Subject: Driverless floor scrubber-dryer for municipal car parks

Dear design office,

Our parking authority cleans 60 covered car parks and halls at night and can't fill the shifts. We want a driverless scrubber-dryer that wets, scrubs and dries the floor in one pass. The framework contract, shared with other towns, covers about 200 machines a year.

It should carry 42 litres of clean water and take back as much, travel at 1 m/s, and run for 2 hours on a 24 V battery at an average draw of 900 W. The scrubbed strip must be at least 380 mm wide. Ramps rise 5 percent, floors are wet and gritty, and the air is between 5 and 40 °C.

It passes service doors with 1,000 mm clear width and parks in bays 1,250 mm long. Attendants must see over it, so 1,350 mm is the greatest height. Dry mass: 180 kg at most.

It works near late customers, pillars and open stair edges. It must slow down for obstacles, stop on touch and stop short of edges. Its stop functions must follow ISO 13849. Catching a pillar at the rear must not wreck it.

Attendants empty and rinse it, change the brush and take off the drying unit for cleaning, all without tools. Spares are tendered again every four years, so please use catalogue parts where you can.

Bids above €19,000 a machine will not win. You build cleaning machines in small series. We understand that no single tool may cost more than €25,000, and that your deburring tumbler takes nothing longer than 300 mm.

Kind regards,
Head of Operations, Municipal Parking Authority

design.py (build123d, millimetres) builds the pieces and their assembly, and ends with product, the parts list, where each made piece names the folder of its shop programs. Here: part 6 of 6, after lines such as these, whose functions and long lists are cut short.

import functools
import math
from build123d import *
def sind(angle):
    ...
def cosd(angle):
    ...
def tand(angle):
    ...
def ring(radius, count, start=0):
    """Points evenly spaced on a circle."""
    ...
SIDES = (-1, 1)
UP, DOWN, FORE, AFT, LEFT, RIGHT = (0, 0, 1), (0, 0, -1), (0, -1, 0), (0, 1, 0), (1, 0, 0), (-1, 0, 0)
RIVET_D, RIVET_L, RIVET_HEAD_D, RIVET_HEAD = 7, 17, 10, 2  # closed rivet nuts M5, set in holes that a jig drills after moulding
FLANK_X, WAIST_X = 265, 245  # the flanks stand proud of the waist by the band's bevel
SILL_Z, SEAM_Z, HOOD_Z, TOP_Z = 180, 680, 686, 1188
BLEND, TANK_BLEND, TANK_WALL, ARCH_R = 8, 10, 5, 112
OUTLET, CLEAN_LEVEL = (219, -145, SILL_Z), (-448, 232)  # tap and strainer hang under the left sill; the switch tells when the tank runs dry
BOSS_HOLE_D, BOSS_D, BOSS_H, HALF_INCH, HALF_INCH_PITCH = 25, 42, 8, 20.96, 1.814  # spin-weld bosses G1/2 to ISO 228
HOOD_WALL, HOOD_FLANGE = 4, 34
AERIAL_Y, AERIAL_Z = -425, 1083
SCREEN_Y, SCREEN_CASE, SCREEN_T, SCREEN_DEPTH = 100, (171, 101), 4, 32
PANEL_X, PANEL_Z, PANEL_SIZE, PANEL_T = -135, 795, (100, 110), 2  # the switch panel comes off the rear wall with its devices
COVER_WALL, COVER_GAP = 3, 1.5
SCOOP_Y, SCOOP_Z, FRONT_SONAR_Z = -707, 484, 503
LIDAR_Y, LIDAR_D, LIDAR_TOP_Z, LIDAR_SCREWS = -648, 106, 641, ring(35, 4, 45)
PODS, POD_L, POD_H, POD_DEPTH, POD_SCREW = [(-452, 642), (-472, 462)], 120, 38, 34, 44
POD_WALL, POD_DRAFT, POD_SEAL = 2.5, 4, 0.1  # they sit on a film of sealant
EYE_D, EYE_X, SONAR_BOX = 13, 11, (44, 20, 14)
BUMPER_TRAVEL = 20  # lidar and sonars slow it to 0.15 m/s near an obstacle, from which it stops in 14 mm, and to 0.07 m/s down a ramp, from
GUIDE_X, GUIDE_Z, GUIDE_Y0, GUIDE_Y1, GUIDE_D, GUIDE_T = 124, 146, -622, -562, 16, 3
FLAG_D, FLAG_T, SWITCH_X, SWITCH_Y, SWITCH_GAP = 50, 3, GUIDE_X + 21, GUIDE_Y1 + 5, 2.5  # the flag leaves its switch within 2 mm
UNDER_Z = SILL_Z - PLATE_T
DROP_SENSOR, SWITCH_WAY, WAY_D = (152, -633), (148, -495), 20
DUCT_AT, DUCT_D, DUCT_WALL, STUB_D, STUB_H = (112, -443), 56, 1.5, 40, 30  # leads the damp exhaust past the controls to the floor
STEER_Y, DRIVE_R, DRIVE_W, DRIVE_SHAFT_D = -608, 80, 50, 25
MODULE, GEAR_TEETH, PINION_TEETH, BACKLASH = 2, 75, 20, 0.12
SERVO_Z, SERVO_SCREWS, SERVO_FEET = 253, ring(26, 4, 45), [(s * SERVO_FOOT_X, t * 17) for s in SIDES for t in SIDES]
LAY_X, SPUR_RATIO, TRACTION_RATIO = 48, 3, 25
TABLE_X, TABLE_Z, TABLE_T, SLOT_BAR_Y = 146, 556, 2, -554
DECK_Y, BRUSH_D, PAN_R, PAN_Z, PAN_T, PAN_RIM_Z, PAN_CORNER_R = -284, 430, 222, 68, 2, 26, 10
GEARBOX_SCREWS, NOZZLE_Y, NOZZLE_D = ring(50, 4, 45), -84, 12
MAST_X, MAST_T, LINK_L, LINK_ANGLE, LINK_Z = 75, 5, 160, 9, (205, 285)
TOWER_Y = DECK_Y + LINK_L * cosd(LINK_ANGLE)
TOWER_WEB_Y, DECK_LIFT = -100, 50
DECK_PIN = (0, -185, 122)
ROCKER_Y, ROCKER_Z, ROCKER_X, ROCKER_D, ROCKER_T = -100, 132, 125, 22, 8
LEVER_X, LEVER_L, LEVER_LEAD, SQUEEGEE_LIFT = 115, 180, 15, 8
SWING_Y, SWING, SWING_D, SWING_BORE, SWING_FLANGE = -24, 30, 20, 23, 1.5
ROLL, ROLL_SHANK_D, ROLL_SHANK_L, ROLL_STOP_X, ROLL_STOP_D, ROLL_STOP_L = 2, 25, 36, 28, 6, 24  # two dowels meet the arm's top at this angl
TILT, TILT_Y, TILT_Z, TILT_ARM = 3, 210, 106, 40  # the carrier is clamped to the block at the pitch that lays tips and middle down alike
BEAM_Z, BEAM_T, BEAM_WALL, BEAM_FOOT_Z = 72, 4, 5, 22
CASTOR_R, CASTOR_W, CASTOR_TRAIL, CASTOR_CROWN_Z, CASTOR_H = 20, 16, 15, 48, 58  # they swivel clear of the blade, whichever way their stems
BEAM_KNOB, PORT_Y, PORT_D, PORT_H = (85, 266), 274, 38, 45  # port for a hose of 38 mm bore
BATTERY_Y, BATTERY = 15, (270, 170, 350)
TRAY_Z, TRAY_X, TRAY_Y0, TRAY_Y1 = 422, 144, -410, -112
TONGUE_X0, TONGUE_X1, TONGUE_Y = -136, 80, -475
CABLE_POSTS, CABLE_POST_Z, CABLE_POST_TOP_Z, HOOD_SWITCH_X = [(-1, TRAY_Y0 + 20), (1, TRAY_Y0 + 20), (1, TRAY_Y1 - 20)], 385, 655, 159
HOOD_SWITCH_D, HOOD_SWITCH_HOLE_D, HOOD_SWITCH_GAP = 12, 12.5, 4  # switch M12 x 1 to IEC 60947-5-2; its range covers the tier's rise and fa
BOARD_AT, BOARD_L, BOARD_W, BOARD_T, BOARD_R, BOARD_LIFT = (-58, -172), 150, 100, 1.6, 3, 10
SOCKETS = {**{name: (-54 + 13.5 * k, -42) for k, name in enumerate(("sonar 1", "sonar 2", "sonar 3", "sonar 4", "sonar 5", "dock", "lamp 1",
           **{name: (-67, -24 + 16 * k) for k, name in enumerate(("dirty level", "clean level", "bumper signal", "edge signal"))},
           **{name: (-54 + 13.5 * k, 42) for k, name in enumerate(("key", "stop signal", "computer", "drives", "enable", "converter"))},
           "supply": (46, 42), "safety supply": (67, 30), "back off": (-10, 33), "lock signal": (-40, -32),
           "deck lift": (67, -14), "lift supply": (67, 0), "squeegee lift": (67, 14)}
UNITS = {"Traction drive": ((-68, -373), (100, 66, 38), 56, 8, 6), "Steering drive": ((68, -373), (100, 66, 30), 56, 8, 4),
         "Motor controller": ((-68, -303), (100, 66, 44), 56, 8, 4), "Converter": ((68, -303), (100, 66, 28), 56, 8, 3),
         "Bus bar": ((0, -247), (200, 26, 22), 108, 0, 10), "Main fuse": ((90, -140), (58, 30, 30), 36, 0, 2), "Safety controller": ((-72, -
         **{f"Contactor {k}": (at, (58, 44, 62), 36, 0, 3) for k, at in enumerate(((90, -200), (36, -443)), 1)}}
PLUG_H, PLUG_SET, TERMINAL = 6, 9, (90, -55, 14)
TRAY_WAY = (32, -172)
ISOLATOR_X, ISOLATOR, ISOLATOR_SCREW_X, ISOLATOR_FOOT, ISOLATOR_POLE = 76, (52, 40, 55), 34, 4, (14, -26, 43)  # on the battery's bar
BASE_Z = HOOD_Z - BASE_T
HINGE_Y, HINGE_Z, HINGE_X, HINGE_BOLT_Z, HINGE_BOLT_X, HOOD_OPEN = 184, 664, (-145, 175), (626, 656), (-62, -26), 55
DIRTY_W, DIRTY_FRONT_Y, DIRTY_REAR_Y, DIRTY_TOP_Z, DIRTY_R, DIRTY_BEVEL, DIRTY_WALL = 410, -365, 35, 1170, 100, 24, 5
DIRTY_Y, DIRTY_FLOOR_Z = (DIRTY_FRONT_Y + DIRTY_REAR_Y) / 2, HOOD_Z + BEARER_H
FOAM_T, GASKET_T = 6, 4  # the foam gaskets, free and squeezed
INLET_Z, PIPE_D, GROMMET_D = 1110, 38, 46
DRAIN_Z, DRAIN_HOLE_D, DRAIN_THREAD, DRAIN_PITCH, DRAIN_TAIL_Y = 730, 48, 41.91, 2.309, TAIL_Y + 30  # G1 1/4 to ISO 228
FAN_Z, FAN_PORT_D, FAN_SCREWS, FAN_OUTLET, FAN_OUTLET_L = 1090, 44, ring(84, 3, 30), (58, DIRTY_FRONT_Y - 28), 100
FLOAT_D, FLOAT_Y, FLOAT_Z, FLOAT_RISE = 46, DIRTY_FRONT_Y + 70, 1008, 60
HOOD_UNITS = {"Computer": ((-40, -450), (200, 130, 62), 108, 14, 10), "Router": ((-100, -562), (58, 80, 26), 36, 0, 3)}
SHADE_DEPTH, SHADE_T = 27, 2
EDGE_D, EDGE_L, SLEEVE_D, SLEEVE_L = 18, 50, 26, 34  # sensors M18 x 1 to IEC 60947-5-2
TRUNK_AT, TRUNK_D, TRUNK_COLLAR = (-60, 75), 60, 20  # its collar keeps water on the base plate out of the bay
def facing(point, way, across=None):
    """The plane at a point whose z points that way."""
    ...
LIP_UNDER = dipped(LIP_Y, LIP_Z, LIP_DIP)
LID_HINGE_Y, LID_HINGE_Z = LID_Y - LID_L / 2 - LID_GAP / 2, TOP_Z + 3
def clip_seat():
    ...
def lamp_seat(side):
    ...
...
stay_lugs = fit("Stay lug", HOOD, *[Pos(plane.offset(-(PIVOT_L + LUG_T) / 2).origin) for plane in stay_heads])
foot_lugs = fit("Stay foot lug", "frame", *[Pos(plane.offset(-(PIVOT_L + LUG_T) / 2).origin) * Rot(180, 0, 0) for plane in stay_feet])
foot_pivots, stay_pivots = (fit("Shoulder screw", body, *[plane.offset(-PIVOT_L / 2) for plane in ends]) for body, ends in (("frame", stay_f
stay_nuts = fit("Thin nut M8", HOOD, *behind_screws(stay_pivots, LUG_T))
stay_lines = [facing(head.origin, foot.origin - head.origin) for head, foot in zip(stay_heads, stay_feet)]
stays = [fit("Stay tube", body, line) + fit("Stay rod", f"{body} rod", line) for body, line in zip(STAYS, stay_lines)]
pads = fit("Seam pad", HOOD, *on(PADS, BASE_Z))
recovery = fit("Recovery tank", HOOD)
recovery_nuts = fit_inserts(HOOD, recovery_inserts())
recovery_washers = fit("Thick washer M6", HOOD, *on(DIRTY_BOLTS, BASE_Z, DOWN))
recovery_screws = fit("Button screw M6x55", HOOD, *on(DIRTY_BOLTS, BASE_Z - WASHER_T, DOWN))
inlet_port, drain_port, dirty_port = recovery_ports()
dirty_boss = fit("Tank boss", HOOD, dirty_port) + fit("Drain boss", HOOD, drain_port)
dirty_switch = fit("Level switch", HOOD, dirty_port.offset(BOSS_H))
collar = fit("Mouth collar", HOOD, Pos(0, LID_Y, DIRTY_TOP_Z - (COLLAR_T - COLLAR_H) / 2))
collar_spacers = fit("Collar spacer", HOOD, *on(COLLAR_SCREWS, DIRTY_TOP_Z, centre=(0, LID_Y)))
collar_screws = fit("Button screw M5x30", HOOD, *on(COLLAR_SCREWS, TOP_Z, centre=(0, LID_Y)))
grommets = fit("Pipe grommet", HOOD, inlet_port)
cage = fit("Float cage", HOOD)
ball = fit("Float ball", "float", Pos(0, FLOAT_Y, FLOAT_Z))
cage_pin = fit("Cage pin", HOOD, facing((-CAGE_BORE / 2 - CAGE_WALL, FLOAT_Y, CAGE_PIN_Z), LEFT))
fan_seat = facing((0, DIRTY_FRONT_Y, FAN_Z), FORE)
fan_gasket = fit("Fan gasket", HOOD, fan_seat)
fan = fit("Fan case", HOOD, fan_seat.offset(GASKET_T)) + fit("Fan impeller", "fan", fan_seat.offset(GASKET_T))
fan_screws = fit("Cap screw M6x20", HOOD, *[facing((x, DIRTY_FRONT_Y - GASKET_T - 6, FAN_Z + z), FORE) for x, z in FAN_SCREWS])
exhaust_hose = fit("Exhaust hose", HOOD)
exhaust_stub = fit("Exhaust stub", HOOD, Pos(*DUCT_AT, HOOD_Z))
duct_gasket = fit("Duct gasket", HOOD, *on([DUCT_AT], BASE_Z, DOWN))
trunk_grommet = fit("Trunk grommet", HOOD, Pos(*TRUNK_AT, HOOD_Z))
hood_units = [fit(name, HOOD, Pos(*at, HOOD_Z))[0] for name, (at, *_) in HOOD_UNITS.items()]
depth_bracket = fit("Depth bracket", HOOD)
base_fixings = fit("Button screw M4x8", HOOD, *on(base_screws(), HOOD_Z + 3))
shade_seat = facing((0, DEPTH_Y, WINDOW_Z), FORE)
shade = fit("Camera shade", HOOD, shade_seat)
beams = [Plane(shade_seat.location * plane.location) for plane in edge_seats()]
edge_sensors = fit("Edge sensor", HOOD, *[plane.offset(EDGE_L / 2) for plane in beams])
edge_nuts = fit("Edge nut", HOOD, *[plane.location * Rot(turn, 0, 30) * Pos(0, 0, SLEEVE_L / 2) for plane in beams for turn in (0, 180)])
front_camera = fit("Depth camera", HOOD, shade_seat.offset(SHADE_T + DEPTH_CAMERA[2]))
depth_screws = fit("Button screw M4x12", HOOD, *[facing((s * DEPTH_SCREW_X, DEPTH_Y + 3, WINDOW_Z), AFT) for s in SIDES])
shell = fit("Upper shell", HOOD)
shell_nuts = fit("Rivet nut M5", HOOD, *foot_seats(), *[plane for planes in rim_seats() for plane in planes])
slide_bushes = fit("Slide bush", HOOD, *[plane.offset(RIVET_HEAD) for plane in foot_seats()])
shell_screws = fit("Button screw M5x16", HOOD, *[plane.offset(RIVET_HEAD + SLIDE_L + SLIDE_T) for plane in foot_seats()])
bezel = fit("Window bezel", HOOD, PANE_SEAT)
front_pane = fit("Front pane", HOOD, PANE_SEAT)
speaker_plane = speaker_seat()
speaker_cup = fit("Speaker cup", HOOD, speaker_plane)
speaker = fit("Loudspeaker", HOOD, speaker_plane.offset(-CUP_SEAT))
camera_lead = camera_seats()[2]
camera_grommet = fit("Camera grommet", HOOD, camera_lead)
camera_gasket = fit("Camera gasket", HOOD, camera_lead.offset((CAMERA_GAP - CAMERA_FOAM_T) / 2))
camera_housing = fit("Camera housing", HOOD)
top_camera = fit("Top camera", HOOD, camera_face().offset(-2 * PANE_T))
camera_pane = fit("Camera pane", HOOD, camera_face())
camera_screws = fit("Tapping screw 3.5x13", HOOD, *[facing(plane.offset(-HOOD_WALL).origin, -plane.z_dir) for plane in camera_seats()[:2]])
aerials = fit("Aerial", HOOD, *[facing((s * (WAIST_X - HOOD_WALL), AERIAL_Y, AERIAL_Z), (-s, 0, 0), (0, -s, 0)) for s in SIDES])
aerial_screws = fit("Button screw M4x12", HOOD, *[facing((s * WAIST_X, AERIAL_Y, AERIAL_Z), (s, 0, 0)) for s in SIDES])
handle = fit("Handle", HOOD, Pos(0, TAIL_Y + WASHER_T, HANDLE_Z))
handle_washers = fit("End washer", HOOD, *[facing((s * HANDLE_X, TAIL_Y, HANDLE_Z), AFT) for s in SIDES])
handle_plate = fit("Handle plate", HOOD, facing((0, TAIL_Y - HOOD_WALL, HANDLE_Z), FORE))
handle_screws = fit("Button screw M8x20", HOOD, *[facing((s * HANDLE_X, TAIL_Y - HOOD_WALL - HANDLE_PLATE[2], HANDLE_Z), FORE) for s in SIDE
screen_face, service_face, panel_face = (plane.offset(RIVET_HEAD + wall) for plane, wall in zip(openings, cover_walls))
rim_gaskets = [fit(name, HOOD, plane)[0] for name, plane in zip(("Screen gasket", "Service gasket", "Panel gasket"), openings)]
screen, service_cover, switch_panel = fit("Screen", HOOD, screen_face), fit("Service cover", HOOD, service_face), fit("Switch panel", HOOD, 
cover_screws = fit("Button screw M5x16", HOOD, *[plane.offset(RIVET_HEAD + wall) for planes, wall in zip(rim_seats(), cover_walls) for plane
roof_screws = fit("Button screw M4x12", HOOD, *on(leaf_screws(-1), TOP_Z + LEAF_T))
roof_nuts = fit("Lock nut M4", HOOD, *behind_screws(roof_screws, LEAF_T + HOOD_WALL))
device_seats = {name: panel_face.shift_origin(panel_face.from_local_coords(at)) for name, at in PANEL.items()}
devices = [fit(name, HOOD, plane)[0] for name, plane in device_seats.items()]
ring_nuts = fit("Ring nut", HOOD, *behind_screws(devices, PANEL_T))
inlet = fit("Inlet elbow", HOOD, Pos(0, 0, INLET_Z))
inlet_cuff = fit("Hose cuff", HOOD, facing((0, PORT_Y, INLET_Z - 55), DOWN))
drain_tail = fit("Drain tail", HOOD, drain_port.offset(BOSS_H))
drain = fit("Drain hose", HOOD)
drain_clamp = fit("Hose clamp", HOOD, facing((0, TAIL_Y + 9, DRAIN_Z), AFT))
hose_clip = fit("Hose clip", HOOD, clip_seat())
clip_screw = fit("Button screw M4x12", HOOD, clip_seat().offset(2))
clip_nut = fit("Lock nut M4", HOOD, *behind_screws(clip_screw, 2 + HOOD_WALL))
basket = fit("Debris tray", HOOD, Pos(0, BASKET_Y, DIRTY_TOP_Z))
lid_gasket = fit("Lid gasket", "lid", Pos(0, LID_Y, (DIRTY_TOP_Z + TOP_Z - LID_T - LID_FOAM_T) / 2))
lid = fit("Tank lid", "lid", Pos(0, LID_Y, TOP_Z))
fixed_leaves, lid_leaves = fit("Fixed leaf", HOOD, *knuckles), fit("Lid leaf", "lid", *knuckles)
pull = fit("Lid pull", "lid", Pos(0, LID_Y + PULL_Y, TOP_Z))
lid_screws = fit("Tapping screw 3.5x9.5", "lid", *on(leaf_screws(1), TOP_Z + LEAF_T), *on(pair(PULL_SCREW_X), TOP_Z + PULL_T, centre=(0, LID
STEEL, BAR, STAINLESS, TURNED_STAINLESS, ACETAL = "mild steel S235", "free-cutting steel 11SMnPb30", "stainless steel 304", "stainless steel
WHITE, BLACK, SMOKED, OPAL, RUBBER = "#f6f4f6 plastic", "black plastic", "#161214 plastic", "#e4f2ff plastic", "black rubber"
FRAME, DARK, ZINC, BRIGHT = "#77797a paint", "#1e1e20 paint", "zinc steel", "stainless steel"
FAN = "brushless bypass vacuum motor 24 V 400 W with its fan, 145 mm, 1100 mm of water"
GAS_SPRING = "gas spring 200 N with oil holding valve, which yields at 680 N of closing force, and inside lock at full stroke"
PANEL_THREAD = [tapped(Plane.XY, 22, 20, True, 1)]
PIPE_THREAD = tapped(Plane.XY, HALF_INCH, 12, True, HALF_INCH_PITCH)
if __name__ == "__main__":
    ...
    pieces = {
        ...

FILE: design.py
        **bought("Tank boss", "spin-weld tank boss G1/2", WHITE, 12, "HDPE", threads=[tapped(Plane.XY.offset(BOSS_H), HALF_INCH, BOSS_H + TANK_WALL, pitch=HALF_INCH_PITCH)]),
        **bought("Level switch", "optical level switch G1/2, 24 V 0.3 W", BLACK, 25, "PPSU", threads=[PIPE_THREAD]),
        **bought("Water tap", "angle strainer G1/2, 70 mesh, with ball tap, swivel union and screw-off bowl", "grey plastic", 160, "PP", threads=[PIPE_THREAD, tapped(TAP_PORT, HALF_INCH, 14, pitch=HALF_INCH_PITCH)]),
        **bought("Water valve", "solenoid valve G1/2 24 V 8 W, normally closed", BLACK, 150, "PA6", threads=[PIPE_THREAD]),
        **bought("Filler neck", "spin-weld filler elbow 40 mm with vented cap", BLACK, 70, "HDPE"),
        **bought("Sight tube", "sight tube 12 mm with push-in elbows", "clear", 25, "PVC"),
        **bought("Lidar", "lidar 12 V 9 W, Ethernet", "#15151c plastic", 850, "aluminium", threads=[tapped(plane, 4, 9) for plane in on(LIDAR_SCREWS, 0, DOWN)]),
        **bought("Sonar", "twin-eye ultrasonic sensor 5 V 0.1 W, RS485", BLACK, 15, "ABS"),
        **bought("Depth camera", "depth camera 5 V 3 W, USB", "#303034 paint", 75, "aluminium", threads=[tapped(plane, 4, 8) for plane in on(pair(DEPTH_SCREW_X), -DEPTH_CAMERA[2], DOWN)]),
        **bought("Top camera", "camera module 5 V 1 W, USB", BLACK, 25, "ABS"),
        **bought("Right lamp", "self-adhesive LED strip 24 V 3 W", WHITE, 6, "silicone"),
        **bought("Left lamp", "self-adhesive LED strip 24 V 3 W, left lead", WHITE, 6, "silicone"),
        **bought("Dock receiver", "infrared receiver 5 V 0.1 W", BLACK, 12, "ABS"),
        **bought("Stay tube", GAS_SPRING, DARK, 190, "steel"),
        **bought("Stay rod", GAS_SPRING, "chrome", 100, "steel"),
        **bought("Seam pad", "FOOT 20x2"),
        **bought("Pipe grommet", "tank grommet 38 mm", RUBBER, 14, "rubber EPDM"),
        **bought("Sight grommet", "tank grommet 12 mm", RUBBER, 2, "rubber EPDM"),
        **bought("Float ball", "hollow float ball 46 mm", WHITE, 22, "PP"),
        **bought("Cage pin", "stainless pin 4 x 54", BRIGHT, 5, STAINLESS),
        **bought("Fan case", FAN, "aluminium", 1700, "aluminium"),
        **bought("Fan impeller", FAN, "aluminium", 300, "aluminium"),
        **bought("Exhaust hose", "silencer hose 38 mm", RUBBER, 220, "rubber EPDM"),
        **bought("Computer", "fanless navigation computer 12 V 45 W with inertial unit", "#45484c paint", 2200, "aluminium"),
        **bought("Router", "wireless router 12 V 4 W", DARK, 220, "steel"),
        **bought("Aerial", "wireless aerial", BLACK, 25, "ABS", threads=[tapped(facing((0, 0, 0), DOWN), 4, 10)]),
        **bought("Loudspeaker", "sealed loudspeaker 36 mm 3 W", "#38383c plastic", 30, "ABS"),
        **bought("Screen", "panel-mount touch screen 7 inch 12 V 6 W, front IP65", SMOKED, 650, "glass"),
        **bought("Stop button", "emergency stop button 22 mm, two normally closed contacts", "red plastic", 60, "PA6", threads=PANEL_THREAD),
        **bought("Key switch", "key switch 22 mm 24 V 6 A, off, on and sprung start", "chrome", 60, threads=PANEL_THREAD),
        **bought("Charge socket", "charging socket 22 mm 30 A with cap and a pilot contact that the plug opens", BLACK, 40, "PA6", threads=PANEL_THREAD),
        **bought("Release button", "push button 22 mm 24 V 6 A, momentary, two contacts", BLACK, 40, "PA6", threads=PANEL_THREAD),
        **bought("Ring nut", "panel nut M22 x 1", BLACK, 3, "PA6", threads=[tapped(facing((0, 0, 0), DOWN), 22, 5, pitch=1)]),
        **bought("Inlet elbow", "pipe bend 38 mm", "grey plastic", 120, "PVC"),
        **bought("Drain hose", "drain hose 38 mm x 0.8 m with cap", "#303032 rubber", 420, "rubber EPDM"),
        **bought("Drain boss", "spin-weld tank boss G1 1/4", "grey plastic", 16, "HDPE", threads=[tapped(Plane.XY.offset(BOSS_H), DRAIN_THREAD, BOSS_H + DIRTY_WALL, pitch=DRAIN_PITCH)]),
        **bought("Drain tail", "long hose tail G1 1/4 x 38", "grey plastic", 65, "PP", threads=[tapped(Plane.XY, DRAIN_THREAD, 12, True, DRAIN_PITCH)]),
        **bought("Hose clamp", "worm-drive hose clamp 32 to 50, DIN 3017", BRIGHT, 22, STAINLESS),
        **bought("Hose clip", "pipe clip 44 mm", BLACK, 9, "PP"),
        **bought("Collar spacer", "nylon spacer 10 x 5.3 x 14", WHITE, 1, "PA6"),
        **bought("Fixed leaf", "butt hinge 44 x 45", BRIGHT, 16, STAINLESS),
        **bought("Lid leaf", "butt hinge 44 x 45", BRIGHT, 14, STAINLESS),
        **bought("Insert M5", "INSERT M5x12"),
        **bought("Insert M6", "INSERT M6x12"),
        **bought("Insert M8", "INSERT M8x12"),
        **bought("Standoff", "STANDOFF M3x10"),
        **bought("Rivet nut M5", "closed rivet nut M5 for plastics, stainless, with 2 mm spacer head", BRIGHT, 4, STAINLESS, threads=[tapped(Plane.XY.offset(RIVET_HEAD), 5, RIVET_L)], set=True),
        **bought("Washer M8", "ISO7089 M8"),
        **bought("Stainless washer M8", "ISO7089 M8 A2"),
        **bought("Lock washer M8", "serrated lock washer M8, DIN 6798, A2", BRIGHT, 1),
        **bought("Lock washer M6", "serrated lock washer M6, DIN 6798, A2", BRIGHT, 0.4),
        **bought("Clinch nut M4", "CLINCH M4"),
        **bought("Wide washer M6", "wide washer M6, ISO 7093", ZINC, 3),
        **bought("Roller washer", "wide washer M6, ISO 7093, A2", BRIGHT, 3, STAINLESS),
        **bought("Thick washer M6", "thick washer M6, DIN 7349", ZINC, 5),
        **bought("Lock nut M16", "ISO7040 M16"),
        **bought("Lock nut M6", "ISO7040 M6"),
        **bought("Lock nut M4", "ISO10511 M4", BRIGHT),
        **bought("Sensor nut", "ISO4035 M8x1"),
        **bought("Thin nut M8", "ISO4035 M8", BRIGHT),
        **bought("Nut M8", "ISO4032 M8", BRIGHT),
        **bought("Dome nut M6", "DIN1587 M6", BRIGHT),
        **bought("Clip 6", "DIN6799 6"),
        **bought("Clip 12", "DIN6799 12"),
        **bought("Button screw M3x6", "ISO7380 M3x6 A2"),
        **bought("Button screw M4x8", "ISO7380 M4x8 A2"),
        **bought("Button screw M4x12", "ISO7380 M4x12 A2"),
        **bought("Button screw M5x8", "ISO7380 M5x8 A2"),
        **bought("Button screw M5x10", "ISO7380 M5x10 A2"),
        **bought("Button screw M5x12", "ISO7380 M5x12 A2"),
        **bought("Button screw M5x16", "ISO7380 M5x16 A2"),
        **bought("Button screw M5x30", "ISO7380 M5x30 A2"),
        **bought("Button screw M6x12", "ISO7380 M6x12 A2"),
        **bought("Button screw M6x16", "ISO7380 M6x16 A2"),
        **bought("Button screw M6x55", "ISO7380 M6x55 A2"),
        **bought("Button screw M8x16", "ISO7380 M8x16 A2"),
        **bought("Button screw M8x20", "ISO7380 M8x20 A2"),
        **bought("Cap screw M5x16", "ISO4762 M5x16 A2"),
        **bought("Cap screw M5x40", "ISO4762 M5x40 A2"),
        **bought("Cap screw M6x10", "ISO4762 M6x10 A2"),
        **bought("Cap screw M6x20", "ISO4762 M6x20 A2"),
        **bought("Hex screw M8x20", "ISO4017 M8x20 A2"),
        **bought("Dowel 5x12", "ISO2338 5x12"),
        **bought("Dowel 6x16", "ISO2338 6x16"),
        **bought("Dowel 6x24", "ISO2338 6x24", BRIGHT),
        **bought("Dowel 10x18", "ISO2338 10x18"),
        **bought("Tapping screw 3.5x9.5", "TAPPING 3.5x9.5 A2"),
        **bought("Tapping screw 3.5x13", "TAPPING 3.5x13 A2"),
    }

    def flat(lists):
        return [name for names in lists for name in names]

    def inside(names):
        """Through the shell's open bottom to its rear wall."""
        return [{"put": names, "path": [[0, -80, 0], [0, 0, -400]]}]

    def clip_on(names):
        return each(names, RIGHT, 25)

    order = [
        *put(chassis), *put(rails, DOWN, 60), *put(axle_hangers, DOWN, 100), *put(rocker_hangers + guides, DOWN, 80),
        *put(bridge + tower + actuator_post + cradle + duct + foot_lugs), *put(tower_lug), *put(apron_tab, FORE, 60),
        *each(rocker_bushes), *put(stop_pins + dowels), *put(bumper_switches, AFT, 60), *put(drop_sensors, UP, 60), *each(sensor_nuts),
        {"put": counter_nuts[:2], "path": [[0, -40, 0], [0, 0, -60]]}, *each(counter_nuts[2:]), *put(chassis_grommets),
        *group("rocker", put(rocker_shaft), put(lever, LEFT, 40), put(rocker_plate, AFT, 60), put(swing_tube), put(swing_stops + rocker_posts), put(swing_inners[:1] + swing_outers[:1], UP, 60),
               group("arm", put(arm), put(swing_pin), put(roll_pin, AFT, 60), put(arm_posts), **{"from": DOWN, "travel": 80}),
               put(swing_spacer, UP, 60), put(swing_inners[1:] + swing_outers[1:], UP, 60), put(swing_washer), put(swing_lock), put(swing_screw),
               put(centring_springs), **{"from": DOWN, "travel": 320}),
        *each(rocker_pivots, UP, 25),
        {"put": deck_actuator, "path": [[0, -100, 0], [0, 0, 400]]}, *each(actuator_pins[:1], UP, 300),
        *group("deck", put(mast), put(cheeks + deck_lug), put(pan, DOWN), put(brush_motor + brush_shaft), each(gearbox_screws), put(nozzle), each(nozzle_nut),
               put(skirt, DOWN), put(skirt_strap, DOWN), each(skirt_screws), each(skirt_nuts),
               put(brush_hub, DOWN), each(plungers, UP, 20), put(hub_washer, DOWN), each(hub_lock), each(hub_screw + brush_lugs), **{"from": DOWN, "travel": 400}),
        *flat(group(body, put([link]), each(bushes), **{"from": (s, 0, 0), "travel": 14}) for (body, s, _, _), link, bushes in zip(LINKS, links, link_bushes)),
        *each(mast_pivots + tower_pivots, UP, 22), *each(pivot_nuts, UP, 8),
        *put(squeegee_actuator), *each(actuator_pins[1:], UP, 300), *clip_on(pin_clips),
        *put(slew_outer + slew_inner, DOWN, 120), *each(slew_screws),
        *group("ring gear", put(ring_gear), put(gear_pin, DOWN), **{"from": UP, "travel": 250}),
        *group("drive wheel", put(reducer + reducer_input + lay_shaft + reducer_output), put(drive_wheel, RIGHT, 70), put(drive_washer, RIGHT), each(drive_lock), each(drive_screw),
               put(guard, FORE), each(guard_screws), **{"from": DOWN, "travel": 250}),
        *each(gear_screws, UP, 60), *put(shroud), *each(shroud_screws), *put(motor + rotor + brake + release + encoder), *each(motor_screws),
        *group("steering servo", put(servo_bracket), put(servo + servo_shaft), each(servo_screws), put(pinion, DOWN), put(pinion_washer, DOWN), each(pinion_lock), each(pinion_screw), **{"from": UP, "travel": 250}),
        *each(servo_feet),
        *put(battery), *put(tie_rods), *each(tie_feet, UP, 12), *put(battery_bar), *put(tie_nuts), *put(isolator), *each(isolator_screws, UP, 90),
        *group("controls", put(tray), each(cable_posts, LEFT), put(standoffs + tray_nuts, DOWN, 30), put(tray_grommet), put(board), each(board_fixings), put(modules), each(module_fixings),
               put(hood_switch), each(switch_nuts), **{"from": UP, "travel": 400}), *each(tray_screws),
        *group("lower body", put(tank), each(tank_nuts + sight_grommets), each(tank_boss), each(clean_switch), put(filler + sight_tube, AFT, 60), put(hinge_brackets, AFT, 40), each(hinge_screws), **{"from": UP, "travel": 500}),

        *each(tank_washers), *each(tank_screws), *each(tap), *each(valve), *each(axles, UP, 60), *each(axle_nuts, UP, 30),
        *group("sensor frame", put(table), put(table_legs, DOWN), put(slot_bar), put(sonar_bracket, FORE, 40), each(nose_nut), put(lidar), each(lidar_screws), put(front_sonar, AFT, 20), **{"from": UP, "travel": 400}), *each(table_screws),
        *group("nose", put(nose), each(oblong_pane, UP, 20), group("side camera", put(camera_holder), each(side_camera), **{"from": tuple(-oblong_seat.z_dir), "travel": 40}),
               flat(put([name], tuple(lamp_seat(s).z_dir), 30) for names in (lamps, lenses) for name, s in zip(names, SIDES)),
               flat(group(pod, put([pod]), each([sonar], DOWN), **{"from": tuple(plane.z_dir), "travel": 40}) for pod, sonar, plane in zip(pods, side_sonars, pod_planes)),
               each(pod_screws), each(pod_nuts), **{"from": UP, "travel": 350}),
        *each(nose_screws),
        *group("apron", put(apron), each(dock_receiver, DOWN), **{"from": tuple(-LIP_UNDER.y_dir), "travel": 200}), *each(apron_screws),
        *group("bumper", put(bumper), each(bumper_nuts), flat(group(shoe, put([shoe]), each([pin]), **{"from": AFT, "travel": 60}) for shoe, pin in zip(shoes, bumper_pins)),
               each(shoe_screws), each(bumper_springs, UP, 130), **{"from": FORE, "travel": 200}), *clip_on(bumper_clips), *each(flags), *each(flag_screws),
        *group("upper tier", put(base), put(hinge_lugs + stay_lugs, DOWN), put(exhaust_stub + bearers), each(hinge_bushes), put(pads + duct_gasket, DOWN), put(exhaust_hose + trunk_grommet),
               group("recovery tank", put(recovery), each(recovery_nuts + grommets + dirty_boss), each(dirty_switch),
                     group("float", put(cage), put(ball, DOWN, 80), each(cage_pin, UP, 70), path=[[0, 180, 0], [0, 0, 300]]),
                     group("fan", put(fan), put(fan_gasket, AFT), **{"from": FORE, "travel": 60}), each(fan_screws), put(basket), put(collar), put(collar_spacers), **{"from": UP, "travel": 100}),
               each(recovery_washers), each(recovery_screws, UP, 70), put(hood_units, UP, 100), group("depth camera", put(shade), each(edge_sensors, DOWN, 60), each(edge_nuts, UP, 12), put(depth_bracket, AFT), put(front_camera, FORE), each(depth_screws), **{"from": UP, "travel": 100}), each(base_fixings),
               group("shell", put(shell), each(shell_nuts), group("window", put(bezel), put(front_pane, AFT), **{"from": FORE, "travel": 60}),
                     group("loudspeaker", put(speaker_cup), each(speaker, DOWN), **{"from": tuple(speaker_plane.z_dir), "travel": 40}),
                     each(camera_grommet), each(camera_gasket),
                     group("top camera", put(camera_housing), [{"put": top_camera, "path": [tuple(camera_face().z_dir * -4), tuple(camera_face().y_dir * -100)]}], each(camera_pane), **{"from": UP, "travel": 100}), each(camera_screws),
                     each(aerials), each(aerial_screws), each(handle_washers), put(handle, AFT), inside(handle_plate), inside(handle_screws),
                     group("lid", put(lid), put(pull), put(lid_gasket, DOWN), **{"from": UP, "travel": 60}), flat(put(leaves) for leaves in zip(fixed_leaves, lid_leaves)),
                     each(roof_screws + lid_screws), [{"put": roof_nuts, "path": [[0, 0, -40], [0, -60, 0], [0, 0, -520]]}],
                     each(hose_clip), each(clip_screw, UP, 70), [{"put": clip_nut, "path": [tuple(clip_seat().z_dir * -20), [0, -80, 0], [0, 0, -480]]}], **{"from": UP, "travel": 550}),
               each(slide_bushes), each(shell_screws + collar_screws), put(inlet + drain_tail, AFT, 260), put(drain_clamp, AFT, 60), put(drain, AFT, 120), put(inlet_cuff, DOWN, 60),
               # the shell comes down with its leads hanging loose; they are plugged through its three openings, which are shut last
               each(rim_gaskets), each(screen + service_cover, UP, 100), group("switch panel", put(switch_panel), each(devices, UP, 60), each(ring_nuts, UP, 60), **{"from": AFT, "travel": 150}), each(cover_screws, UP, 20),
               flat(put(stay, (s, 0, 0), 60) for stay, s in zip(stays, SIDES)), each(stay_pivots), each(stay_nuts), **{"from": UP, "travel": 520}),
        *each(hinge_pivots), *each(hinge_nuts, UP, 8), *each(foot_pivots, UP, 140),  # the gas springs' feet are reached through the wheel arches
        *flat(group(body, put([rim, tyre]), put([inner[0], outer[0]], (-s, 0, 0), 40), put([spacer], (s, 0, 0), 60), put([inner[1], outer[1]], (s, 0, 0), 40), **{"from": (s, 0, 0), "travel": 80})
              for body, s, rim, tyre, spacer, inner, outer in zip(WHEELS, SIDES, rims, tyres, spacers, inner_rings, outer_rings)),
        *each(wheel_washers), *each(wheel_screws),
        {"put": brush, "from": DOWN, "travel": 80, "turn": {"at": [*DECK, 0], "axis": UP, "angle": -BRUSH_TWIST}},
        *group("roll block", put(block), each(roll_bushes + roll_stops), put(carrier, DOWN, 60), each(tilt_washers), each(tilt_screws), **{"from": AFT, "travel": 150}),
        *each(roll_washer), *each(roll_lock), *each(roll_screw),
        *group("squeegee", put(beam), put(walls + beam_nuts, DOWN), put(port + roller_stubs), put(flaps, DOWN, 80), put(blades, DOWN, 80), put(straps, DOWN, 80), each(strap_screws, UP, 15),
               put(rollers), put(roller_washers), put(roller_nuts), put(castor_brackets), each(castor_bolts),
               flat(put(castor, DOWN, 80) for castor in castors), put(castor_nuts), put(knob_nuts), put(castor_knobs), **{"from": AFT, "travel": 300}),
        *each(beam_knobs), *put(port_cuff, UP, 60),
    ]

    joins = [
        # MIG fillet welds on the steel, TIG on the stainless; the tank's fittings are spin-welded
        *joined("weld", rails + axle_hangers + rocker_hangers + guides + bridge + tower + actuator_post + cradle + duct + foot_lugs, chassis),
        *joined("weld", axle_hangers, rails), *joined("weld", tower_lug, tower), *joined("weld", apron_tab, bridge), *joined("weld", cheeks + deck_lug, mast),
        *joined("weld", rocker_plate + lever, rocker_shaft), *joined("weld", swing_tube + swing_stops, rocker_plate), *joined("weld", swing_pin + roll_pin, arm),
        *joined("weld", walls + port + roller_stubs + beam_nuts, beam), *joined("weld", table_legs + slot_bar + sonar_bracket, table), *joined("weld", hinge_lugs + stay_lugs + exhaust_stub + bearers, base),
        *joined("weld", cable_posts, tray), *joined("weld", bumper_pins, shoes), *joined("weld", tank_boss + filler, tank), *joined("weld", dirty_boss, recovery),
        # pins, bushes, bearings, clinched fasteners and rivet nuts
        *joined("press", stop_pins + dowels, bridge), *joined("press", gear_pin, ring_gear), *joined("press", swing_outers, swing_tube),
        *joined("press", rocker_bushes, rocker_hangers), *joined("press", hinge_bushes, hinge_lugs), *joined("press", roll_bushes + roll_stops, block),
        *flat(joined("press", bushes, [link]) for bushes, link in zip(link_bushes, links)), *flat(joined("press", outer, [rim]) for outer, rim in zip(outer_rings, rims)),
        *joined("press", standoffs + tray_nuts, tray), *joined("press", nose_nut, sonar_bracket), *joined("stake", shell_nuts, shell),
        # the knurled inserts are pressed hot into their sockets, once the mouldings have shrunk
        *joined("press", tank_nuts, tank), *joined("press", recovery_nuts, recovery), *joined("press", bumper_nuts, bumper),
        *joined("press", sight_grommets, tank), *joined("press", sight_grommets, sight_tube), *joined("press", grommets, recovery), *joined("press", inlet, grommets),
        *joined("press", port_cuff + inlet_cuff, port + inlet), *joined("press", fan[:1] + exhaust_stub, exhaust_hose),
        *joined("press", chassis_grommets, chassis), *joined("press", tray_grommet + trunk_grommet + camera_grommet, tray + base + shell),
        *joined("snap", plungers, brush),  # the lugs carry the brush and drive it; 3 N m, or 14 N at its rim, twist it back over the balls
        *joined("snap", bezel + speaker_cup, shell), *joined("snap", cage, recovery), *joined("clamp", drain_tail + drain_clamp + hose_clip, drain),
        # sealing tape and elastic adhesive
        *joined("glue", camera_holder + lenses + lamps, nose), *joined("glue", oblong_pane, camera_holder), *joined("glue", side_sonars, pods), *joined("glue", front_sonar, sonar_bracket),
        *joined("glue", dock_receiver, apron), *joined("glue", front_pane, bezel), *joined("glue", speaker, speaker_cup), *joined("glue", cage_pin, cage),
        *joined("glue", camera_pane + top_camera, camera_housing), *joined("glue", pads + duct_gasket, base), *joined("glue", flaps, walls[1:]), *joined("glue", lid_gasket, lid), *joined("glue", fan_gasket, fan[:1]),
        *joined("rests", basket, recovery),
    ]

    first_link, RAISED = LINKS[0][0], {"squeegee lift": SQUEEGEE_STROKE}
    joints = [
        *[hinge(body, "frame", hub.origin) for body, hub in zip(WHEELS, hubs)],
        hinge("steering", "frame", (*STEER, SLEW_Z), UP, range=[-90, 90]),
        hinge("pinion", "frame", (*PINION, SERVO_Z), UP),
        hinge("traction", "steering", axle.origin),
        hinge("lay shaft", "steering", (LAY_X, STEER_Y, SPUR_Z), UP),
        hinge("traction rotor", "steering", (*STEER, gear_top), UP),
        hinge("brake release", "steering", (*STEER, gear_top + MOTOR_L + RELEASE_Z), UP, range=[0, RELEASE_TURN], holds_by=release + brake),
        *[hinge(body, "frame", (s * link_x, TOWER_Y, z1), range=[-2 * LINK_ANGLE, 0]) for body, s, _, z1 in LINKS],
        hinge("deck", first_link, (-link_x, DECK_Y, LINK_Z[0]), range=[0, 2 * LINK_ANGLE]),
        hinge("deck actuator", "frame", deck_anchor, range=[-1, 1]),
        slide("deck lift", "deck actuator", DECK_PIN, UP, (0, DECK_LIFT)),
        hinge("brush", "deck", (*DECK, PAN_Z), UP),
        hinge("rocker", "frame", (0, ROCKER_Y, ROCKER_Z), range=[0, SQUEEGEE_LIFT]),
        hinge("squeegee actuator", "frame", lever_anchor, range=[-1, 1]),
        slide("squeegee lift", "squeegee actuator", lever_pin, FORE, (0, SQUEEGEE_STROKE)),
        hinge(SQUEEGEE, "rocker", (*PIVOT, tube_z), UP, range=[-SWING, SWING]),
        hinge(BLOCK, SQUEEGEE, roll_axis.origin, AFT, range=[-ROLL, ROLL], after=RAISED, holds_by="load"),
        hinge(BEAM, BLOCK, (0, TILT_Y, TILT_Z), range=[-TILT, TILT], after=RAISED, holds_by=tilt_screws[1:2] + carrier),  # 1 degree moves the tips 4 mm against the middle
        *[hinge(body, BEAM, (*at, BEAM_Z), UP) for body, at in zip(ROLLERS, roller_at)],
        *[hinge(body, BEAM, (*at, CASTOR_CROWN_Z), UP) for body, at in zip(SWIVELS, castor_at)],
        *[hinge(body, swivel, plane.origin) for body, swivel, plane in zip(CASTORS, SWIVELS, castor_axles)],
        slide("bumper", "frame", (GUIDE_X, GUIDE_Y0, GUIDE_Z), AFT, (0, BUMPER_TRAVEL)),
        # shut, the stays hold 303 N m against 285 of the tier with a full tank, and more to spare the higher it stands; 60 N lift the drained tier's nose, and 190 N press it down
        hinge(HOOD, "frame", (0, HINGE_Y, HINGE_Z), RIGHT, range=[0, HOOD_OPEN], holds_by=stays[0]),
        *[hinge(body, HOOD, head.origin, range=[-60, 60]) for body, head in zip(STAYS, stay_heads)],
        *[slide(f"{body} rod", body, foot.origin, line.z_dir, (0, STAY_STROKE)) for body, foot, line in zip(STAYS, stay_feet, stay_lines)],
        hinge("lid", HOOD, (0, LID_HINGE_Y, LID_HINGE_Z), range=[0, 165], holds_by="hand"),
        hinge("fan", HOOD, fan_seat.origin, FORE),
        slide("float", HOOD, (0, FLOAT_Y, FLOAT_Z), UP, (0, FLOAT_RISE), holds_by="load"),
    ]

    def lead(d, *legs, finish=RUBBER):
        """A cable along legs (body, corners ...), with round corners; between two legs it hangs free."""
        through = []
        for body, *corners in legs:
            points = [Vector(corner) for corner in corners]
            ways = [(b - a).normalized() for a, b in zip(points, points[1:])]
            through.append([body, points[0], ways[0]])
            for point, into, out in zip(points[1:], ways, ways[1:]):
                reach = 3.3 * d * tand(into.get_angle(out) / 2)
                through += [[body, point - into * reach, into], [body, point + out * reach, out]]
            through.append([body, points[-1], ways[-1]])
        return {"d": d, "finish": finish, "through": through}

    def plug(name, k):
        """The top of a cased unit's plug, counted from its right."""
        (x, y), (length, width, height), _, _, plugs = {**UNITS, **HOOD_UNITS}[name]
        return Vector(x + length * ((k + 0.5) / plugs - 0.5), y - width / 2 + PLUG_SET, (TRAY_Z if name in UNITS else HOOD_Z) + height + PLUG_H)

    def socket(name):
        return Vector(*BOARD_AT, board_z + BOARD_T + 6) + Vector(SOCKETS[name])

    def over(point, z):
        return Vector(point.X, point.Y, z)

    def jumper(d, start, end, z, body="frame", **more):
        return lead(d, (body, start, over(start, z), over(end, z), end), **more)

    def safety(k, pole=0):
        """A pole of the safety controller's plug."""
        return plug("Safety controller", k) + Vector(4 * pole, 0, 0)

    def from_nose(d, name, lane, *corners):
        """A lead from the nose along the bay's side to its socket on the board."""
        end, z = socket(name), LOOM_Z + 4.5 * lane
        x = math.copysign(LOOM_X, Vector(corners[-1]).X)
        return lead(d, ("frame", *corners, over(Vector(corners[-1]), z), (x, -415, z), (x, end.Y - 40, z), over(end, z), end))

    def to_safety(end, z, *corners):
        return lead(4, ("frame", *corners, over(Vector(corners[-1]), z), over(end, z), end))

    def trunk(d, k, below, above):
        """A lead that crosses to the upper tier beside its hinge, in a loop that lies over the battery."""
        x, y, _ = Vector(TRUNK_AT) + Vector(ring(20, 13)[k])
        z, rise = TRUNK_Z + TRUNK_LANE * k, DIRTY_FLOOR_Z + 10 + TRUNK_LANE * k
        return lead(d, ("frame", *below, over(Vector(below[-1]), z), (TRUNK_X, TRAY_Y1 - 60, z), (TRUNK_X, TRAY_Y1, z)), (HOOD, (x, y, BASE_Z - 6), (x, y, rise), *above(Vector(x, y, rise))))

    def to_front(end, z):
        """Round the recovery tank's right side to a plug in front of it."""
        return lambda rise: [*bypass(rise), (-200, -420, z), over(end, z), end]

    def bypass(rise):
        return [(-BYPASS_X, rise.Y, rise.Z), (-BYPASS_X, -330, rise.Z)]

    def to_panel(name, beside=0):
        """To the tail of a device in the switch panel, by a loop that lets the panel come 300 mm out."""
        x, y, z = tail = device_seats[name].from_local_coords((beside, 0, -44))
        lane = PANEL_LOOM_Y + (z - PANEL_Z) / 4
        return lambda rise: [(TRUNK_AT[0], lane, LOOP_Z - beside), (x, lane, LOOP_Z - beside), (x, lane, z), tail]

    def coiled(radius, corners, onward):
        """A lead of the steered drive. It winds one and a quarter turns round the steering axis, which take up the steering, and is tied under the lidar's table."""
        d = onward["d"]
        start = lead(d, ("steering", *corners, (4 * d, STEER_Y - radius, COIL_Z), (0, STEER_Y - radius, COIL_Z)))
        climb = (onward["through"][0][1].Z - COIL_Z) / 10
        turns = [["steering" if k < 5 else "frame", Vector(-radius * sind(45 * k), STEER_Y - radius * cosd(45 * k), COIL_Z + climb * k),
                  Vector(-cosd(45 * k), sind(45 * k), climb / (radius * math.pi / 4)).normalized()] for k in (1, 2, 3, 7, 8, 9)]
        return {**onward, "through": start["through"] + turns + onward["through"]}

    def under_table(d, radius):
        return [Vector(-radius, y, TABLE_Z - TABLE_T - 1 - d / 2) for y in (STEER_Y, -510)]

    def to_motor(d, k, radius, *corners):
        end, tied = plug("Traction drive", k), under_table(d, radius)
        return coiled(radius, corners, lead(d, ("frame", *tied, over(end, tied[0].Z), end)))

    def to_computer(d, k, z, *corners):
        end = plug("Computer", k)
        return lead(d, (HOOD, *corners, over(Vector(corners[-1]), z), over(end, z), end))

    def behind(plane, *depths):
        return [plane.offset(-depth).origin for depth in depths]

    LOOM_X, LOOM_Z, TRUNK_X, TRUNK_Z, TRUNK_LANE, BYPASS_X, PANEL_LOOM_Y, LOOP_Z, DRIP_Z, COIL_Z = TRAY_X + 5, 495, TRAY_X - 5, 580, 6.5, 224, 70, 1000, 715, 455
    RED = "red plastic"
    minus, plus = (Vector(s * TERMINAL[0], BATTERY_Y + TERMINAL[1], battery_top + TERMINAL[2]) for s in SIDES)
    switched, live = (isolator_seat.from_local_coords((s * ISOLATOR_POLE[0], *ISOLATOR_POLE[1:])) for s in SIDES)
    motor_top = gear_top + MOTOR_L
    brake_top = motor_top + BRAKE_L
    fan_tail = fan_seat.offset(GASKET_T + FAN_L).origin
    coil_tail = valve_seat.from_local_coords(COIL_AT) + valve_seat.z_dir * 15
    clean_tail, dirty_tail = (plane.offset(BOSS_H + LEVEL_H / 2).origin + Vector(0, 0, s * LEVEL_AF / 2) for plane, s in ((clean_port, 1), (dirty_port, -1)))

    # Rails. 24 V: battery, isolator and 80 A fuse, 35 A at work and 115 A for seconds. The isolator makes all wiring dead; with it shut and the
    #   key off, only the charging socket and the board's inlet are live, and nothing draws current.
    #   24 V control, 3 A: the board's power latch, for the board, the safety controller, the sensors and the converter's remote pin. The key's
    #   start contact sets it and the board holds it. At key-off, on a low battery or after 30 idle minutes, the board lets the computer shut
    #   down and then drops the latch. Before it shuts down by itself, the robot raises its tools and steers straight.
    #   24 V switched: two contactors in series, 100 A, to the three drives and the lifts' H-bridges. The safety controller feeds each coil from
    #   a channel of its own and reads its mirror contact back. It drops both, and keeps them open, at the stop button, with the upper tier open,
    #   with a plug in the charging socket, with the brake's release lever off its rest, or when the board takes its enable away.
    #   12 V, 10 A: converter, for the computer, and through it lidar, router and screen; cameras on its USB.
    #   5 V, 1 A: on the board. Each branch has its fuse on the bus bar.
    # Traction motor (19 A, 40 A peak), brake and encoder: traction drive, 2 x 6 mm2 in, a lead each out.
    #   A bumper, drop or edge signal leaves the contactors shut: the safety controller stops the drive by its safe stop lead, and the brake closes.
    #   At the board's back-off signal it lets the wheel retrace up to 0.5 m at 0.15 m/s; it watches the encoder's echo in that lead, and drops
    #   the contactors if the wheel fails to stop, runs on the old way, or runs faster or farther.
    #   For pushing, the release button lifts the brake, without torque, only while it is held; without power the lever on the brake does it.
    # Steering servo (5 A, 15 A peak) with its encoder: steering drive, one hybrid lead.
    # Brush motor (23 A) and fan (19 A): the two channels of the motor controller, 2 x 4 mm2 each.
    #   A drop in the fan's current (float shut, hose blocked) closes the valve and ends the run, as the level switch does.
    # Lift actuators (1.7 A): H-bridges of the board. Valve, lamps, enable and back-off: its low-side switches.
    # Stop button (both contacts), release button, release lever's switch, charging socket's pilot, bumper switches, the upper tier's switch,
    #   drop and edge sensors: inputs of the safety controller, a lead each.
    #   The edge sensors give 0.8 m of warning for a stop of 0.55 m from 1 m/s on a wet floor, or 0.43 m from 0.6 m/s down a ramp; the drop sensors guard turns on the spot.
    # Sonars (RS485), dock receiver, the tanks' level switches, key and the safety controller's signals (bumper, edge, stop, and the locks
    #   by charger and release lever): inputs of the board, a lead each.
    # CAN joins computer, board and drives; loudspeaker and aerials hang on computer and router.
    cables = [
        lead(8, ("frame", plus, over(plus, live.Z), live), finish=RED),
        lead(8, ("frame", switched, (switched.X, plus.Y - 30, switched.Z), over(plug("Main fuse", 1), switched.Z), plug("Main fuse", 1)), finish=RED),
        jumper(8, plug("Main fuse", 0), plug("Contactor 1", 2), 525, finish=RED),
        jumper(8, plug("Contactor 1", 0), plug("Contactor 2", 2), 525, finish=RED),
        jumper(8, plug("Contactor 2", 0), plug("Bus bar", 4), 525, finish=RED),
        jumper(8, plug("Main fuse", 0), plug("Bus bar", 9), 545, finish=RED),
        jumper(8, minus, plug("Bus bar", 0), 580),
        jumper(10, plug("Bus bar", 1), plug("Traction drive", 0), 560),
        jumper(10, plug("Bus bar", 2), plug("Motor controller", 0), 515),
        jumper(7, plug("Bus bar", 5), plug("Steering drive", 1), 490),
        jumper(6, plug("Bus bar", 8), plug("Converter", 0), 482),
        jumper(6, plug("Bus bar", 7), socket("supply"), 475),
        jumper(5, plug("Bus bar", 3), socket("lift supply"), 468),
        jumper(4, socket("safety supply"), safety(3, 1), 502),
        jumper(3, socket("converter"), plug("Converter", 2), 500),
        jumper(3, socket("enable"), safety(3, -1), 534),
        jumper(3, socket("back off"), safety(3), 538),
        jumper(3, socket("lock signal"), safety(1), 523),
        jumper(4, safety(6), plug("Traction drive", 5), 492),
        *[jumper(3, socket(f"{name} signal"), safety(2, k - 1), 527 + 3 * k) for k, name in enumerate(("bumper", "edge", "stop"))],
        *[jumper(4, safety(5, s), plug(f"Contactor {k}", 1), 512) for k, s in enumerate(SIDES, 1)],
        lead(4, ("frame", *[(*HOOD_SWITCH, z) for z in (BASE_Z - HOOD_SWITCH_GAP - 44, 600)], (HOOD_SWITCH_X, TONGUE_Y - 10, 560), (40, TONGUE_Y - 10, 560), over(safety(4, 1), 560), safety(4, 1))),
        *[to_safety(safety(3 + 3 * s, -1), 500, *[(s * SWITCH_X, SWITCH_Y - y, GUIDE_Z - z) for y, z in ((44, 0), (58, 0), (58, 28))], (s * SWITCH_WAY[0], SWITCH_WAY[1] - 3, GUIDE_Z - 28)) for s in SIDES],
        *[to_safety(safety(3 + 3 * s, 1), 505, (s * DROP_SENSOR[0], DROP_SENSOR[1], UNDER_Z + 24), (s * DROP_SENSOR[0], DROP_SENSOR[1], 260), (s * 150, -525, 330)) for s in SIDES],
        jumper(4, socket("drives"), plug("Motor controller", 3), 490),
        jumper(4, plug("Motor controller", 3), plug("Traction drive", 1), 490),
        jumper(4, plug("Traction drive", 1), plug("Steering drive", 0), 484),
        jumper(8, plug("Steering drive", 3), Vector(*PINION, SERVO_Z + 173), 535),
        to_motor(9, 2, 60, (0, STEER_Y - 40, motor_top - 20), (0, STEER_Y - 72, motor_top - 20), (36, STEER_Y - 72, 410)),
        to_motor(4, 3, 43, (-33, STEER_Y, brake_top), (-33, STEER_Y, 428), (16, STEER_Y - 43, 428)),
        to_motor(5, 4, 36, (20, STEER_Y, brake_top + ENCODER_L), (20, STEER_Y, COIL_Z)),
        coiled(51, [(RELEASE_SWITCH_X, STEER_Y, z) for z in (brake_top, 420)] + [(45, STEER_Y - 40, COIL_Z)],
               lead(4, ("frame", *under_table(4, 51), over(safety(0), under_table(4, 51)[0].Z), safety(0)))),
        lead(10, ("deck", (-32, DECK_Y - 32, 318), (-50, DECK_Y - 50, 318)),
             ("frame", (-80, TONGUE_Y - 10, 400), (-80, TONGUE_Y - 10, 545), over(plug("Motor controller", 1), 545), plug("Motor controller", 1))),
        *[lead(5, (body, *corners), ("frame", (TRAY_WAY[0], TRAY_WAY[1] + 3 * s, TRAY_Z - 15), (TRAY_WAY[0], TRAY_WAY[1] + 3 * s, 470), over(socket(name), 470) - Vector(20, 0, 0), socket(name)))
          for s, body, name, corners in ((-1, "deck actuator", "deck lift", [deck_ram.from_local_coords((-15, 20, z)) for z in (18, 12)]),
                                         (1, "squeegee actuator", "squeegee lift", [squeegee_ram.from_local_coords((x, 40, 30)) for x in (20, 35)]))],
        from_nose(4, "valve", 5, coil_tail, coil_tail + valve_seat.z_dir * 30, (203, -300, 168), *[(x, SWITCH_WAY[1] + 3, z) for x, z in ((203, 168), (203, 136), (SWITCH_WAY[0], 136))]),
        from_nose(4, "clean level", 6, clean_tail),
        *[from_nose(3, f"sonar {k + 1}", k % 2, *behind(pod, POD_WALL + SONAR_BOX[2] - POD_DEPTH, 40 + 20 * (k % 2))) for k, pod in enumerate(pod_planes)],
        from_nose(3, "sonar 5", 2, (0, SONAR_BRACKET_Y + 16, FRONT_SONAR_Z), (0, -676, FRONT_SONAR_Z), (-80, -676, FRONT_SONAR_Z), (-110, -600, 475), (-110, -510, 475)),
        from_nose(3, "dock", 3, *behind(dock_seat, 8, 20), (-100, -655, 260), (-118, -600, 300)),
        *[from_nose(3, f"lamp {k + 1}", 4, *behind(lamp_seat(s), 0, 25), (s * 165, -520, 440)) for k, s in enumerate(SIDES)],
        trunk(9, 0, [plug("Bus bar", 6)], to_panel("Charge socket")),
        trunk(4, 1, behind(oblong_seat, COVER_WALL + DEPTH_CAMERA[2], 70), to_front(plug("Computer", 3), 814)),
        trunk(9, 2, [plug("Motor controller", 2)], lambda rise: [*bypass(rise), (-120, fan_tail.Y - 44, FAN_Z), (0, fan_tail.Y - 44, FAN_Z), fan_tail]),
        *[trunk(4, 3 + k, [safety(1, s)], lambda rise: [*bypass(rise), (-200, -480, 880), *behind(plane, EDGE_L / 2 + 45, EDGE_L / 2)]) for k, (s, plane) in enumerate(zip(SIDES, beams))],
        trunk(6, 5, [plug("Converter", 1)], to_front(plug("Computer", 0), 790)),
        trunk(5, 6, [socket("computer")], to_front(plug("Computer", 1), 798)),
        trunk(6, 7, [(0, LIDAR_Y, TABLE_Z), (0, LIDAR_Y, 534), (70, -590, 540), (70, -480, 540)], to_front(plug("Computer", 2), 806)),
        trunk(5, 8, [socket("key")], to_panel("Key switch")),
        trunk(4, 9, [safety(4)], to_panel("Release button")),
        trunk(5, 10, [safety(4, -1)], to_panel("Stop button")),
        trunk(4, 11, [socket("dirty level")], lambda rise: [dirty_tail - Vector(0, 0, 60), dirty_tail]),
        trunk(3, 12, [safety(5)], to_panel("Charge socket", 7)),
        jumper(5, plug("Router", 1), plug("Computer", 4), 775, HOOD),
        to_computer(4, 5, 840, *behind(shade_seat, -SHADE_T, 30)),
        to_computer(4, 6, 830, *behind(camera_face(), 20), *behind(camera_lead, -18, 25), (-15, -548, DRIP_Z), (20, -548, DRIP_Z)),  # it drips off under its plug
        to_computer(3, 7, 850, *behind(speaker_plane, 22, 50)),
        to_computer(6, 9, 870, screen_face.from_local_coords((60, 0, -SCREEN_DEPTH)), (60, SCREEN_Y, LOOP_Z), (130, SCREEN_Y, LOOP_Z), (130, SCREEN_Y, 1115),
                    (BYPASS_X, SCREEN_Y - 30, 1115), (BYPASS_X, -400, 1115), (150, -500, 1040)),  # its loop lets the screen come out
        *[lead(3, (HOOD, *[(s * (WAIST_X - HOOD_WALL - 5), AERIAL_Y, AERIAL_Z - z) for z in (92, 150)], (s * 180, -540, 765), over(plug("Router", s + 1), 765), plug("Router", s + 1))) for s in SIDES],
        lead(12, ("frame", *behind(valve_seat, -VALVE_L - BARB_L, -VALVE_L - BARB_L - 15), (OUTLET[0], -320, 132), (160, -350, 131)),
             ("deck", *[(NOZZLE_L + x, DECK_Y + NOZZLE_Y, PAN_Z + NOZZLE_Z) for x in (8, 0)]), finish="clear"),
        lead(PIPE_D, (HOOD, (0, PORT_Y, INLET_Z - 80), (0, PORT_Y, INLET_Z - 130)), (SQUEEGEE, (0, PORT_Y, BEAM_Z + PORT_H + 60), (0, PORT_Y, BEAM_Z + PORT_H)), finish="#303032 plastic"),
    ]

    product = {
        "name": "Autonomous floor scrubber-dryer",
        "yearly": 200,
        "pieces": pieces,

        "bodies": BODIES,
        "joins": joins,
        "joints": joints,
        "loops": [
            *[{"between": [body, "deck"], "at": [s * link_x, DECK_Y, z0], "axis": LEFT} for body, s, z0, _ in LINKS[1:]],
            {"between": ["deck lift", "deck"], "at": DECK_PIN, "axis": LEFT},
            {"between": ["squeegee lift", "rocker"], "at": lever_pin, "axis": LEFT},
            *[{"between": [f"{body} rod", "frame"], "at": foot.origin, "axis": LEFT} for body, foot in zip(STAYS, stay_feet)],
        ],
        "couples": [
            {"follows": "pinion", "drive": "steering", "ratio": -GEAR_TEETH / PINION_TEETH, "between": pinion + ring_gear},
            {"follows": "lay shaft", "drive": "traction", "ratio": TRACTION_RATIO / SPUR_RATIO, "between": lay_shaft + reducer_output, "unit": True},
            {"follows": "traction rotor", "drive": "lay shaft", "ratio": -SPUR_RATIO, "between": reducer_input + lay_shaft, "unit": True},
        ],
        "stops": [
            *[{"joint": SQUEEGEE, "at": s * SWING, "between": [*arm, stop]} for s, stop in zip(SIDES, swing_stops[::-1])],
            *[{"joint": BLOCK, "at": s * ROLL, "between": [stop, *arm]} for s, stop in zip(SIDES, roll_stops)],
            {"joint": "bumper", "at": 0, "between": [bumper_clips[0], guides[0]]},
            {"joint": "bumper", "at": BUMPER_TRAVEL, "between": [shoes[0], *chassis]},
            {"joint": HOOD, "at": 0, "between": [pads[0], *tank]},
            {"joint": HOOD, "at": HOOD_OPEN, "between": stays[0]},
            {"joint": "float", "at": 0, "between": ball + cage_pin},
            {"joint": "float", "at": FLOAT_RISE, "between": ball + cage},
        ],
        "springs": [
            *[{"copy": name, "from": ["rocker", line.origin], "to": [SQUEEGEE, line.offset(CENTRING_L).origin]} for name, line in zip(centring_springs, spring_lines)],
            *[{"copy": name, "from": ["bumper", plane.origin], "to": ["frame", plane.offset(BUMPER_SPRING_L).origin]} for name, plane in zip(bumper_springs, guide_seats)],
        ],
        "drives": [
            {"joint": "traction", "by": motor + rotor, "rated": 29, "peak": 58, "speed": 720, "brake": True},  # 1.27 N m x 25 x 0.92; 1 m/s
            {"joint": "steering", "by": servo + servo_shaft, "rated": 30, "peak": 60, "speed": 90},  # 0.32 N m x 150, limited by the drive
            {"joint": "brush", "by": brush_motor + brush_shaft, "rated": 24, "peak": 40, "speed": 900},
            {"joint": "deck lift", "by": deck_actuator, "rated": 750, "peak": 900, "speed": 12, "brake": True},
            {"joint": "squeegee lift", "by": squeegee_actuator, "rated": 750, "peak": 900, "speed": 12, "brake": True},
            {"joint": "fan", "by": fan, "rated": 0.2, "peak": 0.3, "speed": 108000},
        ],
        "tools": [{"on": tank[0], "at": [0, -150, 400], "payload_kg": 42}],  # the water it carries
        "rolls": {"along": FORE, "wheels": [*zip(WHEELS, tyres), ("traction", *drive_wheel)], "driven_by": "traction"},
        "cables": cables,
        "order": order,
        "tolerances": {"together": [["Drive bridge", "Servo bracket"]]},
        "carries": [{"on": tank, "newtons": 420}],
        "spec": {
            "size": [None, None, 1190], "volts": 24, "watts": 900, "run_hours": 2,
            "grams": 165000,
            "flows": [{"of": "water", "bar": 0.05, "in": outlet.offset(-3).origin, "out": valve_seat.offset(VALVE_L + BARB_L - 4).origin, "bore": 5},
                      {"of": "air", "bar": 0.1, "in": [0, PORT_Y, INLET_Z - 75], "out": [*DUCT_AT, SILL_Z + 20], "bore": 20}],
        },
        "show": [
            {"move": {"deck lift": DECK_LIFT, "squeegee lift": SQUEEGEE_STROKE}, "seconds": 0.7},
            {"move": {"deck lift": 0, "squeegee lift": 0, "brush": -360}, "seconds": 0.8},
            {"move": {"traction": 360, "brush": -1440, "fan": 1440}, "seconds": 1.5, "steady": True},
            {"move": {"steering": 50, SQUEEGEE: 20, "traction": 450, "brush": -2160, "fan": 2160}, "seconds": 1},
            {"move": {"steering": -50, SQUEEGEE: -20, "traction": 540, "brush": -2880, "fan": 2880}, "seconds": 1.2},
            {"move": {"steering": 0, SQUEEGEE: 0, "traction": 720, "brush": -3600, "fan": 3600}, "seconds": 1},
        ],
    }
